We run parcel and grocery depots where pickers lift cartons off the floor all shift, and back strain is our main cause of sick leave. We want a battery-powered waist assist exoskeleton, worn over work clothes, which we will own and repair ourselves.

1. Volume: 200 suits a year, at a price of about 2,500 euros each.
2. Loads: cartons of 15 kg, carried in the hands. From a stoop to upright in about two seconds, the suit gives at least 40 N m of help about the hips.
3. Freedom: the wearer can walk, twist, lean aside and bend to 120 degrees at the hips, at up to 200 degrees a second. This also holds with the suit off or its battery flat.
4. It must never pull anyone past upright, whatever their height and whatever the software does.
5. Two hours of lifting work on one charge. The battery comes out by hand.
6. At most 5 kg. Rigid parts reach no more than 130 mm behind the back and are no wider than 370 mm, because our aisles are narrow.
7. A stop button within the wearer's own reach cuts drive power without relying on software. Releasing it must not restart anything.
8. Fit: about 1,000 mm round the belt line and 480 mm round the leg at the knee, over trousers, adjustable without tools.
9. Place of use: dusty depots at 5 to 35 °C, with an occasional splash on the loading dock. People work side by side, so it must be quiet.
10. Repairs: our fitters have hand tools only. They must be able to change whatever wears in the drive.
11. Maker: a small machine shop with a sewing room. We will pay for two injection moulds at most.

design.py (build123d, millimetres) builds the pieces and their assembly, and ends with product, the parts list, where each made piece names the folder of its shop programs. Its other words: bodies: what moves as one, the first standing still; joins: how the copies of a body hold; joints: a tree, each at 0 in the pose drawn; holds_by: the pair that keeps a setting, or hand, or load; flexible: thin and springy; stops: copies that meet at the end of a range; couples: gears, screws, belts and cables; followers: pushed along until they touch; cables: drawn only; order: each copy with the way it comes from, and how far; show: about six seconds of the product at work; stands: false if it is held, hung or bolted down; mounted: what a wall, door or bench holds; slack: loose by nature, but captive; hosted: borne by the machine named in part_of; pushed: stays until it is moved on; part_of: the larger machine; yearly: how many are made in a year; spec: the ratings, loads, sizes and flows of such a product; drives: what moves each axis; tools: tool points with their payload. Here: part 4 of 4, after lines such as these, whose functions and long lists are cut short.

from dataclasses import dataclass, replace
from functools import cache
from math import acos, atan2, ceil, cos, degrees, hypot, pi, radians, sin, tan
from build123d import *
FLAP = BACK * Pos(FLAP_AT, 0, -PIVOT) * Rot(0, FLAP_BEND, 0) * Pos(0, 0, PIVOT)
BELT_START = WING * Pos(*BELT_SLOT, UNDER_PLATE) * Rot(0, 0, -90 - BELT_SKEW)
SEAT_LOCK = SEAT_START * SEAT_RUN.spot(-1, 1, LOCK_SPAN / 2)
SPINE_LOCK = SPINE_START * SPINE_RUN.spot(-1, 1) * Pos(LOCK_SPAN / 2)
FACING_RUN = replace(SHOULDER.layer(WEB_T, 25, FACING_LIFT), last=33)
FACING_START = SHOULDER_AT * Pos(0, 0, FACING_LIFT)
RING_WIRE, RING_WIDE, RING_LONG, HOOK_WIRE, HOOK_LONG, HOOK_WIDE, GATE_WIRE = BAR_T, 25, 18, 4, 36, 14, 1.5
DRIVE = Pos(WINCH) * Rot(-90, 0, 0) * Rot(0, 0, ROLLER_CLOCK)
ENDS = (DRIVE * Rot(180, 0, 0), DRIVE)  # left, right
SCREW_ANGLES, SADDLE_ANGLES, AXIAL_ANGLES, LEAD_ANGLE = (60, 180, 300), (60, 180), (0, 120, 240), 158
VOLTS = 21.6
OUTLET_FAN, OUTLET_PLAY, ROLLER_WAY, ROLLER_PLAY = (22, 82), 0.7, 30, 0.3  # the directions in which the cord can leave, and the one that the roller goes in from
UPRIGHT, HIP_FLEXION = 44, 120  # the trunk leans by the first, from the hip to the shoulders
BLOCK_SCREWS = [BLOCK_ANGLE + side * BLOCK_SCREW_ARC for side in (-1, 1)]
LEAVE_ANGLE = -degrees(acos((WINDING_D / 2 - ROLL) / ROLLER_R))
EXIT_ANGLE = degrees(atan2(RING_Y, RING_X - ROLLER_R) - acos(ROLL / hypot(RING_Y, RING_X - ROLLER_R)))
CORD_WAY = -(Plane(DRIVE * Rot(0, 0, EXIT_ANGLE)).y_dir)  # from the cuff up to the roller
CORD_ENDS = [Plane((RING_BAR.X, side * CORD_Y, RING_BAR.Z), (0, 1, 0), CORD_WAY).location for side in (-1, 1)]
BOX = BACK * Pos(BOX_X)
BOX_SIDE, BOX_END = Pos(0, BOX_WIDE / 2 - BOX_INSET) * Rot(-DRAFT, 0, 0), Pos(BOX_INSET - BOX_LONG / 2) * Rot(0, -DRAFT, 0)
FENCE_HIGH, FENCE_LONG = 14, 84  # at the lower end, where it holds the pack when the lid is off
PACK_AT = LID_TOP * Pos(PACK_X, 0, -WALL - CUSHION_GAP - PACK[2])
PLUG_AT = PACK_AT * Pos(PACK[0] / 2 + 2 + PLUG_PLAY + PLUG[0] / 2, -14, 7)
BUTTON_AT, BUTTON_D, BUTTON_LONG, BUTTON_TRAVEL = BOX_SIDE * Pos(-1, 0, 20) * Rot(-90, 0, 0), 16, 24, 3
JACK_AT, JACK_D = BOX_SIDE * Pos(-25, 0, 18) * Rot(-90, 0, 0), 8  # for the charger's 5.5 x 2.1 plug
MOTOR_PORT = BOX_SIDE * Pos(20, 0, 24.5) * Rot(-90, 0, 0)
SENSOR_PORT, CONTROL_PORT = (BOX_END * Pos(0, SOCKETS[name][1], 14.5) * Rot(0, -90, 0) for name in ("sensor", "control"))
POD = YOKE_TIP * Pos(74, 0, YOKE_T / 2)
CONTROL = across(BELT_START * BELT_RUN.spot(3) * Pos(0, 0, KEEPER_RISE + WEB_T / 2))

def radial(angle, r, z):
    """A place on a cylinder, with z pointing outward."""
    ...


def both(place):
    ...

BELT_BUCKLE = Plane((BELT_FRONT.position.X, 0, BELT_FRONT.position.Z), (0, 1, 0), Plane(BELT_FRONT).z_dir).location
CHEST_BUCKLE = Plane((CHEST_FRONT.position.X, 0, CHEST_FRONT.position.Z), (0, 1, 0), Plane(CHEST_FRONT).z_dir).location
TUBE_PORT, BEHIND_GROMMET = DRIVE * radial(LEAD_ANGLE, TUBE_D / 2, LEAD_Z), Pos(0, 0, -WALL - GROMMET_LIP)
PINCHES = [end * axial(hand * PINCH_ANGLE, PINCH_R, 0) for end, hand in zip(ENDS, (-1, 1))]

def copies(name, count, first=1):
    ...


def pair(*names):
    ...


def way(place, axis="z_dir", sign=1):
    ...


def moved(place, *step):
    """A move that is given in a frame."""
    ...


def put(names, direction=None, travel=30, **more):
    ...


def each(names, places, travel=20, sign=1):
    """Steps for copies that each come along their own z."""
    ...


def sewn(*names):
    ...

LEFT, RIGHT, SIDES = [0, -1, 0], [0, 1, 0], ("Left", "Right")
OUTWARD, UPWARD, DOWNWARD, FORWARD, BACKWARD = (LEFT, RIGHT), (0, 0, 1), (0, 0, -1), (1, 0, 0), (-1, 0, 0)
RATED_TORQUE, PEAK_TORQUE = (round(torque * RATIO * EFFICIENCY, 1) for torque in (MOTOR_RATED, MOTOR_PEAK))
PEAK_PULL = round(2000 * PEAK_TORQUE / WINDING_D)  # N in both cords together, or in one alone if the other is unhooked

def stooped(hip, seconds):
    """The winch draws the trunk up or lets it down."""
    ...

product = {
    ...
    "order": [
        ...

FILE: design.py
        {"group": "gear motor", "steps": [
            put("Motor housing-1"), put("Motor stator-1", RIGHT, 45), put("@rotor", RIGHT, 60), put("Motor shield-1", RIGHT, 20), put(copies("Shield screw", 3), RIGHT, 15),
            put("Encoder ring-1", RIGHT, 10), put("Encoder head-1", RIGHT, 10), put(copies("Encoder screw", 2), RIGHT, 15),
            put("Ring gear-1", LEFT, 20), *each(copies("Ring screw", 3), [DRIVE * radial(angle, 0, 0) for angle in SCREW_ANGLES]), put("@first stage", LEFT, 35), put("@second stage", LEFT, 175), put("@cover", LEFT, 110),
            *each(copies("Ring screw", 3, 4), [DRIVE * radial(angle, 0, 0) for angle in SCREW_ANGLES]), put("Circlip-2", LEFT, 80),
            put("Key-4", way(DRIVE, "x_dir"), 10), *[put(name, LEFT, 80) for name in ("@driver", "@dog 1", "@dog 2", "Stop paddle-1")], put("Circlip-5", LEFT, 40), put("Circlip-1", LEFT, 35), put("Circlip-4", RIGHT, 35)]},
        *[{"group": f"bulkhead {k}", "steps": [put(f"Bulkhead-{k}"), put(f"O-ring-{k}", OUTWARD[2 - k], 15), put([f"Spool bearing inner ring-{k}", f"Spool bearing outer ring-{k}"], OUTWARD[k - 1], 30)]} for k in (1, 2)],
        *[{"group": f"guard {k}", "steps": [put(f"{side} spool guard-1"), put(f"Guide roller-{k}", way(DRIVE * Rot(0, 0, ROLLER_WAY), "x_dir"), 20), put(f"Roller pin-{k}", OUTWARD[k - 1], 30)]} for k, side in enumerate(SIDES, 1)],
        *[{"group": f"spool {k}", "steps": [put(f"{side} spool-1"), put(f"{side} cord winding-1", in_place="wound")]} for k, side in enumerate(SIDES, 1)],
        {"group": "winch", "steps": [
            put("Drive tube-1"), put("@gear motor", LEFT, 240), put("Winch lead tie-1", in_place="tied"), put("Tube grommet-1", way(TUBE_PORT), 10), put(copies("Saddle", 2), way(DRIVE * radial(sum(SADDLE_ANGLES) / 2, 0, 0)), 50),
            *each(copies("Saddle screw", 4), [DRIVE * radial(angle, 0, 0) for angle in SADDLE_ANGLES * 2]), put("@block", LEFT, 55), *each(copies("Block screw", 2), [DRIVE * radial(angle, 0, 0) for angle in BLOCK_SCREWS]),
            *[step for k, (end, out) in enumerate(zip(ENDS, OUTWARD), 1) for step in (
                put(f"@bulkhead {k}", out, 35), *each(copies("Tube screw", 3, 3 * k - 2), [end * radial(angle, 0, 0) for angle in SCREW_ANGLES]), put(f"Spacer ring-{k}", out, 25), put(f"Key-{2 * k - 1}", path=[[4 * v for v in way(DRIVE, "x_dir")], [25 * v for v in out]]),
                put(f"@guard {k}", out, 30), put(copies("Guard screw", 3, 3 * k - 2), out, 45), put(f"@spool {k}", out, 40), put(f"Spool washer-{k}", out, 20), put(f"Spool screw-{k}", out, 30),
                put(f"Pinch roller-{k}", way(PINCHES[k - 1], "x_dir"), 20), put(f"Pinch pin-{k}", out, 30), put(f"End cap-{k}", out, 40), *each(copies("Cap screw", 3, 3 * k - 2), [end * radial(angle, 0, 0) for angle in SCREW_ANGLES]))]]},
        {"group": "box", "steps": [put("Box-1"), put(copies("Box insert", 4), way(BOX, sign=-1), 10), put(copies("Board insert", 4), way(BOX), 60)]},
        {"group": "lid", "steps": [put("Lid-1"), put("Battery cushion-1", way(BOX, sign=-1), 30)]},
        *[{"group": f"shock cord {k}", "steps": [put(f"Cord cleat-{k}"), put(f"Shock cord-{k}", in_place="tied")]} for k in (1, 2)],
        {"group": "pad", "steps": [put("Lumbar pad-1"), put("Lumbar pad cover-1", way(BOX, sign=-1), 20)]},
        put("Back plate-1"), put("@winch", way(FLAP), 60), put(copies("Foot screw", 4), way(FLAP, sign=-1), 20), put("Brake resistor-1", way(BOX), 20), put("Resistor screw-1", way(BOX), 20),
        put("Thermostat-1", way(BOX), 20), put("Thermostat screw-1", way(BOX), 20), put("@box", way(BOX), 40), put(copies("Box screw", 4), way(BOX, sign=-1), 20), put("Drive board-1", way(BOX), 60),
        put("Stop switch nut-1", way(BOX * BOX_SIDE), 45), put(["Stop switch-1", "Stop button-1"], way(BOX * BUTTON_AT), 30),
        put("Charge socket-1", way(BOX * JACK_AT), 20), put("Charge socket nut-1", path=[moved(BOX * JACK_AT, 0, 0, -12), moved(BOX, 0, 0, 40)]),
        put("Box grommet-1", way(BOX * MOTOR_PORT), 10), put(copies("Sensor grommet", 2), way(BOX * SENSOR_PORT), 10), put(["Winch lead tie-2", *copies("Sensor lead tie", 2)], in_place="tied"),
        put("Battery tray-1", way(BOX), 60), put(copies("Board screw", 4), way(BOX), 60),
        put("@pad", way(BOX, sign=-1), 30), *sewn(*pair("belt webbing"), *pair("belt wing"), *copies("Belt keeper", 6), *pair("seat tab")),
        *each(copies("Seat ladder lock", 2), both(SEAT_LOCK)), *sewn(*pair("seat strap")),
        *each(copies("Belt guide", 2), both(BELT_START)), put(["Belt buckle socket-1", "Belt buckle plug-1"], way(BELT_BUCKLE), 20),
        *sewn("Lower spine strap-1"), put("Spine ladder lock-1", way(SPINE_LOCK), 20), *sewn("Upper spine strap-1", "Yoke-1"), put("Sensor base-1", way(POD), 20),
        put("Sensor board-1", way(POD), 15), put("Sensor lead tie-3", in_place="tied"), put("Sensor pod-1", way(POD), 20), put(copies("Sensor screw", 2), way(POD), 20),
        put("Control base-1", way(CONTROL), 20), put("Control board-1", way(CONTROL), 15), put("Sensor lead tie-4", in_place="tied"), put("Control cover-1", way(CONTROL), 20), put(copies("Sensor screw", 2, 3), way(CONTROL), 20),
        *sewn(*pair("shoulder strap"), *pair("shoulder webbing"), *copies("Shoulder sleeve", 2), *copies("Shoulder keeper", 2)), *each(copies("Rib ladder lock", 2), both(FACING_START * FACING_RUN.spot(-1))),
        *sewn(*pair("rib strap"), *copies("Rib sleeve", 2), *pair("chest strap")), put(["Chest buckle socket-1", "Chest buckle plug-1"], way(CHEST_BUCKLE), 20),
        put("Battery-1", path=[moved(BOX * PACK_AT, 0, 0, FENCE_HIGH + 1), moved(BOX, 0, 0, 40)]), put("Battery socket-1", way(BOX * PLUG_AT), 20), put("Battery plug-1", way(BOX * PLUG_AT), 20), put("@lid", way(BOX), 45),
        *[step for k, side in enumerate(SIDES, 1) for step in (
            *sewn(*[f"{side} cuff {name}-1" for name in ("liner", "stiffener", "shell", "panel", "tab")]), put(f"D-ring-{k}", list(CORD_WAY), 20), *sewn(f"Ring loop-{k}"),
            put(f"Snap hook-{k}", path=[moved(CORD_ENDS[0], 0, 0, -6), moved(CORD_ENDS[0], 0, -20, 0)]), put(f"@shock cord {k}", path=[moved(CORD_ENDS[0], 0, 0, -HOOK_LONG / 3), moved(CORD_ENDS[0], 0, 20, 0)]),
            put(f"Hook gate-{k}", in_place="opened"), put(f"Tail knot-{k}", in_place="tied"))],
    ],
    "show": [stooped(-12, 1), stooped(0, 0.5), stooped(UPRIGHT - 1, 2.2), stooped(0, 2)],
    "spec": {"grams": 3600, "volts": VOLTS, "watts": 30, "run_hours": 2,
             "loads": [{"joint": "winch", "newton_metres": PEAK_TORQUE}, {"on": "Drive tube-1", "newtons": PEAK_PULL, "way": list(-CORD_WAY)}, {"on": "D-ring-2", "newtons": PEAK_PULL, "way": list(CORD_WAY)},
                       {"on": "Guide roller-2", "newtons": round(2 * PEAK_PULL * sin(radians(EXIT_ANGLE - LEAVE_ANGLE) / 2)), "way": way(DRIVE * Rot(0, 0, (EXIT_ANGLE + LEAVE_ANGLE) / 2), "x_dir", -1)}]},
}
